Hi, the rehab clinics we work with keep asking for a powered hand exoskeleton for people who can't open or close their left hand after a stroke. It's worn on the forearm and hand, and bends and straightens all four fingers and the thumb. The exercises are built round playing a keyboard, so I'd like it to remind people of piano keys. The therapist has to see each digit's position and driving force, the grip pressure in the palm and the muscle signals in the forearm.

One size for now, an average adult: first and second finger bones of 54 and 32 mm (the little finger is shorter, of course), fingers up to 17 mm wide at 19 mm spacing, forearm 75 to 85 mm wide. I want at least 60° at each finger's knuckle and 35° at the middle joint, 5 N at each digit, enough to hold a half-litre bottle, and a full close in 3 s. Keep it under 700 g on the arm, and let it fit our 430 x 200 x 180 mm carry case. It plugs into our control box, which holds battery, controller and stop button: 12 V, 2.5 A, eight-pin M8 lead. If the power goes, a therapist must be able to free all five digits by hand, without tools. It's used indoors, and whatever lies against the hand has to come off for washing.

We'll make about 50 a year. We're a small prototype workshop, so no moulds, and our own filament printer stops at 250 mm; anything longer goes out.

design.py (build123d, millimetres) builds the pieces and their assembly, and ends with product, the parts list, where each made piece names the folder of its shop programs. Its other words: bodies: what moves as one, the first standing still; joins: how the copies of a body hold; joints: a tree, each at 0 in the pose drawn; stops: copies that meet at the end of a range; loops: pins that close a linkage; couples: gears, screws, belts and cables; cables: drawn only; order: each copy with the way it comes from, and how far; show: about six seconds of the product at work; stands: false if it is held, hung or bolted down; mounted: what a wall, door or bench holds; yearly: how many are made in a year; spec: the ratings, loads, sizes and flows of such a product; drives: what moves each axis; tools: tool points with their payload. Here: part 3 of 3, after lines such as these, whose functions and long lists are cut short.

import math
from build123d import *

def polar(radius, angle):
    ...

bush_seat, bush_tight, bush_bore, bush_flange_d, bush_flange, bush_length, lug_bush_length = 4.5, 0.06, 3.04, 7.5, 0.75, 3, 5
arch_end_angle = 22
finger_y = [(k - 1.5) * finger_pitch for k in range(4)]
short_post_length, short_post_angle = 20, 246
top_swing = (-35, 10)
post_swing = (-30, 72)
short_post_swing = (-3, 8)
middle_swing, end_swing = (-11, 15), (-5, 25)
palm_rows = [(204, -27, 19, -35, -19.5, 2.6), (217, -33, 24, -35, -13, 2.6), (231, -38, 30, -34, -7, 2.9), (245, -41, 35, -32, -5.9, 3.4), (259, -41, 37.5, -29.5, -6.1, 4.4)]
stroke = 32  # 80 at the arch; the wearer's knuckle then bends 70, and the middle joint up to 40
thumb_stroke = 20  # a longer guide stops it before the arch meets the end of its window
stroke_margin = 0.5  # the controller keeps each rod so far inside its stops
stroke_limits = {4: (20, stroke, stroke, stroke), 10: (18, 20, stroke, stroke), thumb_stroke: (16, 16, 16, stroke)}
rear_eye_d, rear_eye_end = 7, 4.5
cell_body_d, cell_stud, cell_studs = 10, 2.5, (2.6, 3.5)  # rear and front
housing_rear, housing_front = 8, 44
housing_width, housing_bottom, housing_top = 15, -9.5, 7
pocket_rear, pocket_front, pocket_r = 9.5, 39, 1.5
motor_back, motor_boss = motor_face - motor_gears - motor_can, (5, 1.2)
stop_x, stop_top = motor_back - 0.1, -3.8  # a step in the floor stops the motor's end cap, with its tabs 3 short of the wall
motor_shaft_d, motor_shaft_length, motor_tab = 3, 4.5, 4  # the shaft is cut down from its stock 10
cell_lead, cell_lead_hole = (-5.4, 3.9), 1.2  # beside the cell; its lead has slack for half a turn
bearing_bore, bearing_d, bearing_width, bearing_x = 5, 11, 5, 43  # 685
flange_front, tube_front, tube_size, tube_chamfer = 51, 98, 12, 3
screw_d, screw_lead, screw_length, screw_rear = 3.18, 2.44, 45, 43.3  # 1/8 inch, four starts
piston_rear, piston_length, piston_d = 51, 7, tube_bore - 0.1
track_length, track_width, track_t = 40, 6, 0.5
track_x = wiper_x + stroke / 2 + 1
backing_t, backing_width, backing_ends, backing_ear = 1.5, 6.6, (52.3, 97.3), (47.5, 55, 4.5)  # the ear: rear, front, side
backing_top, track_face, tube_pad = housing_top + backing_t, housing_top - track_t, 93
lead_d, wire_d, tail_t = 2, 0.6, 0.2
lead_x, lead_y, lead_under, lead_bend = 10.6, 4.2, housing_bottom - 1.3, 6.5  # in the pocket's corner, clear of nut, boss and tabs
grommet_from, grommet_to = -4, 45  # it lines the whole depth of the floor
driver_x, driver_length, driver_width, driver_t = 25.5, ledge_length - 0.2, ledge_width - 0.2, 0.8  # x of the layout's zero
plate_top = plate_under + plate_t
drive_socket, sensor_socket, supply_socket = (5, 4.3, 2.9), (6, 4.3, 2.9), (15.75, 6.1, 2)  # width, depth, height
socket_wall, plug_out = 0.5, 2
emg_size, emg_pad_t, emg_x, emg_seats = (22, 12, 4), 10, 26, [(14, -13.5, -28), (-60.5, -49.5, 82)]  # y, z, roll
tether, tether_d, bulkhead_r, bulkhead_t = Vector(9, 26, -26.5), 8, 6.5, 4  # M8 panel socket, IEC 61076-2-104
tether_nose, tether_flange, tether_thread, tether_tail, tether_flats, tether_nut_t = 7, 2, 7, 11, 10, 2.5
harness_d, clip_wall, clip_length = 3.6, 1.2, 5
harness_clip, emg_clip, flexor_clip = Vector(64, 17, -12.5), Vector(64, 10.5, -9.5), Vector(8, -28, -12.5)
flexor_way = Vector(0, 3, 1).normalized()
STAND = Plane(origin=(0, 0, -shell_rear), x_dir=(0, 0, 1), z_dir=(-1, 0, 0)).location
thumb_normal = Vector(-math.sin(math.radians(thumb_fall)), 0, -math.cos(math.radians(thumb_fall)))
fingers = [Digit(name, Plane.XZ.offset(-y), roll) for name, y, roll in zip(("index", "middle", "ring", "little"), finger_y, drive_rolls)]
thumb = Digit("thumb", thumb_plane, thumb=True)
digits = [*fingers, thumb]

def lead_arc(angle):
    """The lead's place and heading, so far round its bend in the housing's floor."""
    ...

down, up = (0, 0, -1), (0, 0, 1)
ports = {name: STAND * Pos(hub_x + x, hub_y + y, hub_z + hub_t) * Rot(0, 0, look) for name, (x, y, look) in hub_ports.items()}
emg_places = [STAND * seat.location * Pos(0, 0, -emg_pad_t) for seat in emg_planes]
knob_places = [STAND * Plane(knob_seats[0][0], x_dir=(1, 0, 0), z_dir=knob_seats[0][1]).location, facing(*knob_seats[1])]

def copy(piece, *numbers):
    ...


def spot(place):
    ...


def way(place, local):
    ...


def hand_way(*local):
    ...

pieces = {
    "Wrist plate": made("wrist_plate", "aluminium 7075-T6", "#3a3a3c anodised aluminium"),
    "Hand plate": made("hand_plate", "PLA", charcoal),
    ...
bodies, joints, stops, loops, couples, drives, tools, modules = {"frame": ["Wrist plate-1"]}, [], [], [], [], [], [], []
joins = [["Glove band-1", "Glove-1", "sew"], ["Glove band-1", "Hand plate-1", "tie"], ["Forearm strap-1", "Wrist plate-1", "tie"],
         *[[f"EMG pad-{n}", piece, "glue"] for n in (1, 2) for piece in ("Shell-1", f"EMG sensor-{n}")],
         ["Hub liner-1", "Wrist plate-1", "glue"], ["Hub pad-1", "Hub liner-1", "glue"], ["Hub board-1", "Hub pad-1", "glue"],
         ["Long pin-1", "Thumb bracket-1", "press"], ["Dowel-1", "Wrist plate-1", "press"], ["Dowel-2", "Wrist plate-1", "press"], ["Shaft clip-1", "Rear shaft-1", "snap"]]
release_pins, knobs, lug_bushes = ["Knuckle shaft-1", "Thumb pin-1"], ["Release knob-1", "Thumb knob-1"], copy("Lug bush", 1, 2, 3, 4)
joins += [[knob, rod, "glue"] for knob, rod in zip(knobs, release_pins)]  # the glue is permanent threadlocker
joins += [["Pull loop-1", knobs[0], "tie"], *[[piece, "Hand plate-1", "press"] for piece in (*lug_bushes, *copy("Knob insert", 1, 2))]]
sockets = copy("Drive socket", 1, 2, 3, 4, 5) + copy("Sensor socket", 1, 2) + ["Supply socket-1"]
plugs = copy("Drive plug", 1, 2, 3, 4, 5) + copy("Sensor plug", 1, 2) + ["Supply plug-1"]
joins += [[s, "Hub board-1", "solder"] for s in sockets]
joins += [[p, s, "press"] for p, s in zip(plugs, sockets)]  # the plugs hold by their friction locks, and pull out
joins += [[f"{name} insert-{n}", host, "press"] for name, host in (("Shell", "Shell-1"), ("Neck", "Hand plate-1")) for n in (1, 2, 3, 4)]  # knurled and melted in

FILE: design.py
for k, d in enumerate(digits, 1):
    own = lambda *names: [f"{name}-{k}" for name in names]
    part = lambda name: f"{d.name} {name}"
    cover, link, tip_piece, sleeve, guide_piece = (("Thumb key-1", "Thumb link-1", "Thumb tip link-1", "Thumb stall-1", "Thumb guide-1") if d.thumb
                                                   else own("Key", "Outer link", "Tip link", "Finger stall", "Rod guide"))
    travel = thumb_stroke if d.thumb else stroke
    lever_p, top_p, post_p, saddle_p, tip_p, short_p, middle_p, end_p = copy("Pin", *(k + n for n in (0, 5, 10, 15, 20, 25, 29, 33)))
    end_cuff, end_strap = f"Cuff-{k + 4}", f"Strap-{k + 4}"
    bushes, screws = copy("Bush", 2 * k - 1, 2 * k), copy("Case screw", *range(4 * k - 3, 4 * k + 1))
    tip_felts, post_felts, middle_felts, end_felts, top_felts = (copy("Felt washer", 2 * (k + n) - 1, 2 * (k + n)) for n in (0, 5, 9, 13, 18))
    plate_screws = copy("Track screw", 2 * k - 1, 2 * k)
    closing, along, outward = way(d.at(d.base), (0, 0, -1)), way(d.drive(), (1, 0, 0)), way(d.drive(), (0, 0, 1))
    backward, opening = [-v for v in along], [-v for v in closing]
    toward = lambda angle: way(d.at(d.base), polar(1, angle))
    hinge = lambda name, on, moves, point, **more: {"name": part(name), "type": "hinge", "on": on, "moves": part(moves), "at": spot(d.at(point)), "axis": closing, **more}
    free = lambda name, on, moves, point, span, held="load": hinge(name, part(on), moves, point, range=list(span), holds_by=held)

    bodies |= {
        part("drive"): own("Drive housing", "Drive tube", "Rear eye", "Load cell", "Cell nut", "Motor", "Outer ring", "Stop ring", "Position track", "Track plate", "Driver board", "Lead grommet", "Cell grommet")
        + screws + plate_screws + [cover, guide_piece],
        part("screw"): own("Motor shaft", "Coupling", "Set screw", "Inner ring", "Washer", "Lock nut", "Lead screw"),
        part("rod"): own("Drive nut", "Screw nut", "Push rod", "Rod eye", "Eye nut", "Wiper"),
        part("arch"): own("Arch") + bushes + top_felts + [lever_p],
        part("link"): [link, top_p, post_p, tip_p],
        part("post"): own("Post"),
        part("phalanx"): own("Saddle", "Saddle strap") + [sleeve, saddle_p],
        part("tip"): [tip_piece, *tip_felts, *end_felts] + [short_p] * (not d.thumb),
        part("end cuff"): [end_cuff, end_strap, end_p],
    }
    # Threadlocker keeps cell, rod and set screw tight, and the wiper pressed 0.3 into its spring (1.5 N); the other screws have it too
    joins += [[*own(*pair), "glue"] for pair in (("Cell nut", "Load cell"), ("Rear eye", "Load cell"), ("Push rod", "Drive nut"), ("Wiper", "Drive nut"), ("Set screw", "Coupling"))]
    joins += [[guide_piece, *own("Drive tube"), "press"], [*own("Screw nut", "Drive nut"), "press"], [*own("Position track", "Track plate"), "glue"],
              [*own("Lead grommet", "Drive housing"), "glue"], [*own("Cell grommet", "Drive housing"), "press"],  # the glue is silicone sealant
              [cover, *own("Drive housing"), "snap"], [*own("Saddle strap", "Saddle"), "tie"], [*own("Saddle strap"), sleeve, "tie"], [end_strap, end_cuff, "tie"],
              *[[piece, *own("Arch"), "press"] for piece in (*bushes, lever_p)], *[[p, link, "press"] for p in (top_p, post_p, tip_p)],
              [saddle_p, *own("Saddle"), "press"], [end_p, end_cuff, "press"],
              *[[felt, tip_piece, "glue"] for felt in tip_felts + end_felts], *[[felt, *own("Arch"), "glue"] for felt in top_felts]]
    joints += [
        hinge("drive pivot", "frame", "drive", d.rear),
        {"name": part("stroke"), "type": "slide", "on": part("drive"), "moves": part("rod"), "at": spot(d.drive(piston_rear)), "axis": along, "range": [0, travel]},
        {"name": part("spindle"), "type": "hinge", "on": part("drive"), "moves": part("screw"), "at": spot(d.drive(bearing_x)), "axis": along},
        hinge("arch pivot", "frame", "arch", d.base),
        free("arch top", "arch", "link", d.top, top_swing),
        free("post pivot", "link", "post", d.post, post_swing),
        hinge("knuckle", "frame", "phalanx", d.joint, range=[0, 70], flexes=sleeve, holds_by="load"),
        free("tip pivot", "link", "tip", d.tip, d.tip_swing, [tip_felts[0], link]),
        free("end cuff pivot", "tip", "end cuff", d.end, end_swing, [end_felts[0], end_cuff]),
    ]
    stops += [{"joint": part("stroke"), "at": at, "between": [*own("Drive nut"), piece]} for at, piece in ((0, *own("Stop ring")), (travel, guide_piece))]
    stopped = lambda name, span, *pair: [{"joint": part(name), "at": end, "between": list(pair)} for end in span]
    stops += stopped("tip pivot", d.tip_swing, tip_piece, link) + stopped("end cuff pivot", end_swing, end_cuff, tip_piece)
    loops += [{"between": [part("rod"), part("arch")], "at": spot(d.at(d.lever)), "axis": closing},
              {"between": [part("post"), part("phalanx")], "at": spot(d.at(d.saddle)), "axis": closing}]
    couples.append({"follows": part("spindle"), "drive": part("stroke"), "ratio": -360 / screw_lead, "between": own("Lead screw", "Screw nut"), "unit": True})
    # At 60% efficiency 40 N ask 26 mNm, a quarter of the stall torque: 0.25 A and 1 W in the winding. It runs 18 mm/s free and 13.5 at 40 N.
    # The driver limits the current to 0.38 A, which is 70 N, and after 2 s there backs the rod off until the cell reads no force.
    # The screw's lead angle of 15 degrees can't wedge at a stop.
    drives.append({"joint": part("stroke"), "by": own("Motor", "Motor shaft"), "rated": 40, "peak": 70, "speed": 18})
    tools.append({"on": f"Saddle-{k}", "at": spot(d.at(d.saddle)), "payload_kg": 0.5})

    put = lambda copies, start=None, travel=20, **more: {"put": copies, **({"from": start, "travel": travel} if start else {}), **more}
    pinned = lambda p: put([p], opening, 14)
    strapped = lambda n: {"group": f"cuff {n}", "steps": [put([f"Cuff-{n}"]), put([f"Strap-{n}"], in_place="threaded")]}
    stuck = lambda felts: [put(felts[::2], opening, 3), put(felts[1::2], closing, 3)]
    felted = lambda name, tongue, felts: {"group": part(name), "steps": [put([tongue]), *stuck(felts)]}
    modules += [
        {"group": part("bearing"), "steps": [put(own("Coupling")), put(own("Inner ring", "Outer ring"), along, 8)]},
        {"group": part("spindle"), "steps": [put(own("Lead screw", "Screw nut")), put(own("Drive nut"), along, 40), put(own("Push rod"), along, 35), put(own("Lock nut"), backward, 10),
                                             put(own("Washer"), backward, 10), put(own("Stop ring"), backward, 10), put(["@" + part("bearing")], backward, 10)]},
        {"group": part("eye"), "steps": [put(own("Rod eye")), put(own("Eye nut"), backward, 8)]},
        {"group": part("track"), "steps": [put(own("Track plate")), put(own("Position track"), [-v for v in outward], 3)]},
        {"group": part("tube"), "steps": [put(own("Drive tube")), put([guide_piece], backward, 60)]},
        {"group": part("drive"), "steps": [
            put(own("Drive housing")), put(own("Cell grommet"), backward, 4), put(own("Lead grommet"), [-v for v in outward], 8), put(own("Load cell"), backward, 6), put(own("Rear eye"), backward, 6),
            put(own("Cell nut"), along, 4), put(own("Motor", "Motor shaft"), outward),
            put(["@" + part("spindle")], along, 10), put(own("Set screw"), outward, 8),
            put(["@" + part("tube")], along, 66), put(screws, along, 60), put(own("Wiper"), outward, 8), put(["@" + part("eye")], along, 8),
            put(["@" + part("track")], outward, 8), put(plate_screws, outward, 8), put(own("Driver board"), outward, 8), put([cover], outward, 10)]},
        strapped(k + 4),
        felted("tip", tip_piece, tip_felts + end_felts),
    ]
    from_inside = lambda bush, side: put([bush], path=[way(d.at(d.base), (0, 0, side * (bush_length - bush_flange + 0.2))), way(d.at(d.base), polar(10, -80))])
    steps = [put(own("Arch")), from_inside(bushes[0], 1), from_inside(bushes[1], -1), *stuck(top_felts), put([link], toward(arch_end_angle)), pinned(top_p),
             put(own("Post"), toward(d.post_angle), 10), pinned(post_p), put(own("Saddle"), toward(d.post_angle), 10), pinned(saddle_p),
             put(["@" + part("tip")], toward(min(d.tip_ways) - 10), 12), pinned(tip_p), put([f"@cuff {k + 4}"], toward(-90), 10), pinned(end_p)]
    if not d.thumb:
        bodies |= {part("short post"): own("Short post") + post_felts + middle_felts, part("middle cuff"): own("Cuff", "Strap") + [middle_p]}
        joins += [[short_p, tip_piece, "press"], [middle_p, *own("Cuff"), "press"], [*own("Strap", "Cuff"), "tie"], *[[felt, *own("Short post"), "glue"] for felt in post_felts + middle_felts]]
        joints += [free("short post pivot", "tip", "short post", d.short_post, short_post_swing, [post_felts[0], tip_piece]),
                   free("middle cuff pivot", "short post", "middle cuff", d.middle, middle_swing, [middle_felts[0], *own("Cuff")])]
        stops += stopped("short post pivot", short_post_swing, *own("Short post"), tip_piece) + stopped("middle cuff pivot", middle_swing, *own("Cuff", "Short post"))
        modules += [strapped(k), felted("short post", *own("Short post"), post_felts + middle_felts)]
        steps += [put(["@" + part("short post")], toward(short_post_angle), 10), pinned(short_p), put([f"@cuff {k}"], toward(-90), 10), pinned(middle_p)]
    modules.append({"group": d.name, "steps": steps + [put(["@" + part("drive")], backward, 12), pinned(lever_p)]})

dorsal, palmar, radial, ulnar = hand_way(0, 0, 1), hand_way(0, 0, -1), hand_way(0, -1, 0), hand_way(0, 1, 0)
rearward, forward = hand_way(-1, 0, 0), hand_way(1, 0, 0)
order = [
    *modules,
    {"group": "shell", "steps": [put(["Shell-1"]), put(copy("Shell insert", 1, 2, 3, 4), palmar, 6), put(["Tether socket-1"], rearward), put(["Tether nut-1"], forward, 10),
                                 *[put([f"{name}-{n}"], way(place, down), 6) for n, place in enumerate(emg_places, 1) for name in ("EMG pad", "EMG sensor")]]},
    {"group": "hand plate", "steps": [put(["Hand plate-1"]), put(copy("Neck insert", 1, 2, 3, 4), palmar, 8),
                                      *[put([f"Knob insert-{n}"], way(place, up), 8) for n, place in enumerate(knob_places, 1)], put(lug_bushes, radial, 6)]},
    {"group": "hub", "steps": [put(["Hub board-1"]), put(sockets, dorsal, 6)]},
    *[{"group": f"release {n}", "steps": [put([rod]), put([knob], way(place, up), 8)]} for n, (rod, knob, place) in enumerate(zip(release_pins, knobs, knob_places), 1)],
    put(["Wrist plate-1"]), put(copy("Dowel", 1, 2), radial, 6), put(["Forearm strap-1"], in_place="wound"),
    put(["Hub liner-1"], dorsal), put(["Hub pad-1"], dorsal), put(["@hub"], dorsal), put(["Hub screw-1"], dorsal),
    put(["@hand plate"], dorsal, 50), put(copy("Neck screw", 1, 2, 3, 4), palmar),
    put(["@shell"], path=[hand_way(0, 0, 32), hand_way(0, -4, 0), hand_way(0, 0, 50)]), put(copy("Shell screw", 1, 2, 3, 4), palmar),
    put(["Thumb bracket-1"], radial, 30), put(copy("Bracket screw", 1, 2), radial),
    put(["Glove-1", *copy("Finger stall", 1, 2, 3, 4), "Thumb stall-1"], palmar, 70), put(["Glove band-1"], in_place="threaded"),
    *[put(["@" + f.name], dorsal, 60) for f in fingers[::-1]],
    put(["Rear shaft-1"], ulnar, 85), put(["@release 1"], ulnar, 100), put(["Pull loop-1"], in_place="threaded"), put(["Shaft clip-1"], dorsal, 15),
    put(["@thumb"], radial, 50), put(["@release 2"], hand_way(*thumb_normal), 25), put(["Long pin-1"], hand_way(*-thumb_normal), 25),
    *[put([strap], in_place="threaded") for strap in copy("Saddle strap", 1, 2, 3, 4, 5)],
    *[put([p], way(port, (1, 0, 0)), 6) for p, port in zip(plugs, ports.values())],
]


def through(body, place, *points):
    return [[body, spot(place * Pos(*point)), way(place, Vector(heading).normalized())] for point, heading in points]


def cable(d, finish, *stretches):
    return {"d": d, "finish": finish, "through": [point for stretch in stretches for point in stretch]}


def plugged(name, size=drive_socket):
    return through("frame", ports[name], ((plug_out, 0, size[2] / 2), (-1, 0, 0)))


ahead, back = (1, 0, 0), (-1, 0, 0)
board_under, lead_z = housing_top - driver_t, plate_top + lead_d / 2 + 0.1
tab_x = motor_back - 0.5
cell_exit = ((rear_eye_end + housing_rear) / 2, *[v * cell_body_d / 2 / math.hypot(*cell_lead) for v in cell_lead])
track_rear, tail_y = track_x - track_length / 2, -backing_width / 4
harness_z = plate_top + harness_d / 2 + 0.1
lead_ways = {
    "index": [((161.5, -34.5, -10.8), ahead)],
    "middle": [((160, -9.5, -9.3), (1, 0, 0.1)), ((181, -12, -6.8), (1, -0.2, 0.05)), ((189, -21, -6.3), (0, -1, 0)), ((189, -32, -6.8), (0, -1, -0.1)), ((182.2, -38.5, -8.8), (-1, 0, -0.2)),
               ((175.5, -32, -10.7), (0, 1, 0))],
    "ring": [((161.5, 11.3, -9.8), ahead)],
    "little": [((157.5, 21, -10), (1, -1.2, -0.3)), ((161.4, 11.5, -12.4), (0, -1, 0))],
    "thumb": [((120, -31, lead_z), ahead), ((144, -31, lead_z), ahead), ((154.5, -33.3, -13.3), (1, 0, 0.2))],
    "glove": [((palm_rows[0][0], -26.5, -27), back), ((191, -34.5, -15.5), (-1, 0, 0.8))],
    "emg": [(emg_clip, ahead), ((102, finger_y[2], -9), ahead), ((120, finger_y[2], lead_z), ahead), ((146.5, 11.5, lead_z + 0.6), (1, 0, 0.1))],
    "flexor": [((7, -47, -38), (0, 0.2, 1)), (flexor_clip, flexor_way), ((7, -2, -15), (0, 1, -0.7))],
    "box": [(tether + (tether_tail, 0, 0), ahead), (harness_clip, ahead), ((92, 14, -11), ahead), ((119, 19, harness_z), ahead), ((146, 19, harness_z), ahead), ((167, 18.3, -13.3), (1, 0, 0.15))],
}

# Supply: 12 V, 2.5 A from the control box (battery, controller, stop button; left out) at the tether socket, on two pins a pole; a clipped harness takes it to the hub board's fuse.
# Stop button: latching and normally closed, it breaks the 12 V in the control box. Each gear motor's friction then holds its rod, so there are no brakes.
# Without power, unscrewing and pulling the two release knobs frees all five arches from the hand plate, and the digits straighten with their straps shut.
# Rails: 12 V, 0.4 A to each drive; 5 V, 30 mA on the hub board for glove and EMG sensors; 5 V, 25 mA on each driver board, from its own regulator.
# Each motor: the DRV8871 of its driver board, limited to 0.38 A, by two wires. The board's three-core lead brings 12 V, ground and the one-wire bus.
# Each load cell: the INA333 of its driver board, by a four-core lead. Each position track: an input of the ATtiny412, by its flat tail.
# These wires go up through the board's plated holes, and are soldered and trimmed from above.
# The controller holds thumb and fingers to stroke_limits by their position tracks, and opens a finger that doesn't reach its end cuff to a stroke of 5 only.
# Glove: 5 V and the bus, by a four-core lead. EMG sensors: 5 V and one signal each, by a shielded lead, through the hub to the control box,
# which reads them against a sense core from the hub's ground that carries no motor current.
cables = []
for d in digits:
    inside = lambda *points: through(f"{d.name} drive", d.drive(), *points)
    way_out = [lead_arc(angle) for angle in (0, grommet_to, 90)[:2 if d.thumb else 3]]
    cables += [
        cable(lead_d, "black rubber", inside(((lead_x, lead_y, board_under), down), *way_out), through("frame", STAND, *lead_ways[d.name]), plugged(d.name)),
        *[cable(wire_d, colour, inside(((tab_x, y, 0.75), up), ((tab_x, y, board_under), up))) for y, colour in ((motor_tab, "red plastic"), (-motor_tab, "black plastic"))],
        cable(wire_d, "grey plastic", inside((cell_exit, (0, *cell_lead)), ((housing_rear, *cell_lead), ahead), ((stop_x - 1.5, *cell_lead), ahead), ((stop_x + 0.8, cell_lead[0] + 0.8, board_under), up))),
        cable(tail_t, "black plastic", inside(((track_rear, tail_y, track_face + track_t / 2), back), ((flange_front, tail_y, housing_top + 0.3), back), ((pocket_front - 1, 0, housing_top + tail_t / 2), back))),
    ]
emg_end = lambda n, end, heading: through("frame", emg_places[n], ((end * emg_size[0] / 2, 0, -emg_size[2] / 2), heading))
cables += [
    cable(lead_d, "black rubber", through("frame", STAND, *lead_ways["glove"]), plugged("glove")),
    cable(lead_d, "white rubber", emg_end(0, 1, ahead), through("frame", STAND, *lead_ways["emg"]), plugged("emg")),
    cable(lead_d, "white rubber", emg_end(1, -1, back), through("frame", STAND, *lead_ways["flexor"]), emg_end(0, -1, ahead)),
    cable(harness_d, "white rubber", through("frame", STAND, *lead_ways["box"]), plugged("box", supply_socket)),
]

bending = ("stroke", "knuckle", "tip pivot", "end cuff pivot", "short post pivot", "middle cuff pivot")
thumb_strike, thumb_pinch, outer_joints = (10, 12, 26, 5), (min(stroke_limits), 4, 12, 3), (3, 3, -4)
strike, pinch, grasp = (10, 15, 20, *outer_joints), (stroke_limits[thumb_pinch[0]][0], 33, 37.5, *outer_joints), (stroke - stroke_margin, 67, 55.5, *outer_joints)
pose = lambda d, values: {f"{d.name} {name}": value for name, value in zip(bending, values)}
straight = lambda d: pose(d, [0] * len(thumb_strike if d.thumb else strike))
show = [
    {"move": pose(thumb, thumb_strike), "seconds": 0.6},
    *[{"move": straight(last) | pose(f, strike), "seconds": 0.6} for last, f in zip([thumb, *fingers], fingers)],
    {"move": {k: v for d, values in zip(digits, (pinch, grasp, grasp, grasp, thumb_pinch)) for k, v in pose(d, values).items()}, "seconds": 1.8},
    {"move": {k: v for d in digits for k, v in straight(d).items()}, "seconds": 1.8},
]

product = {
    "name": "Hand rehabilitation exoskeleton",
    "yearly": 50,
    "pieces": pieces,
    "bodies": bodies,
    "joins": joins,
    "joints": joints,
    "stops": stops,
    "loops": loops,
    "couples": couples,
    "drives": drives,
    "tools": tools,
    "cables": cables,
    "order": order,
    "show": show,
    "stands": False,
    "mounted": ["Wrist plate-1"],  # it is worn: the band round the palm holds it to the hand, and the forearm strap to the arm
    "spec": {"grams": 520, "volts": 12},  # the mass is an estimate
}
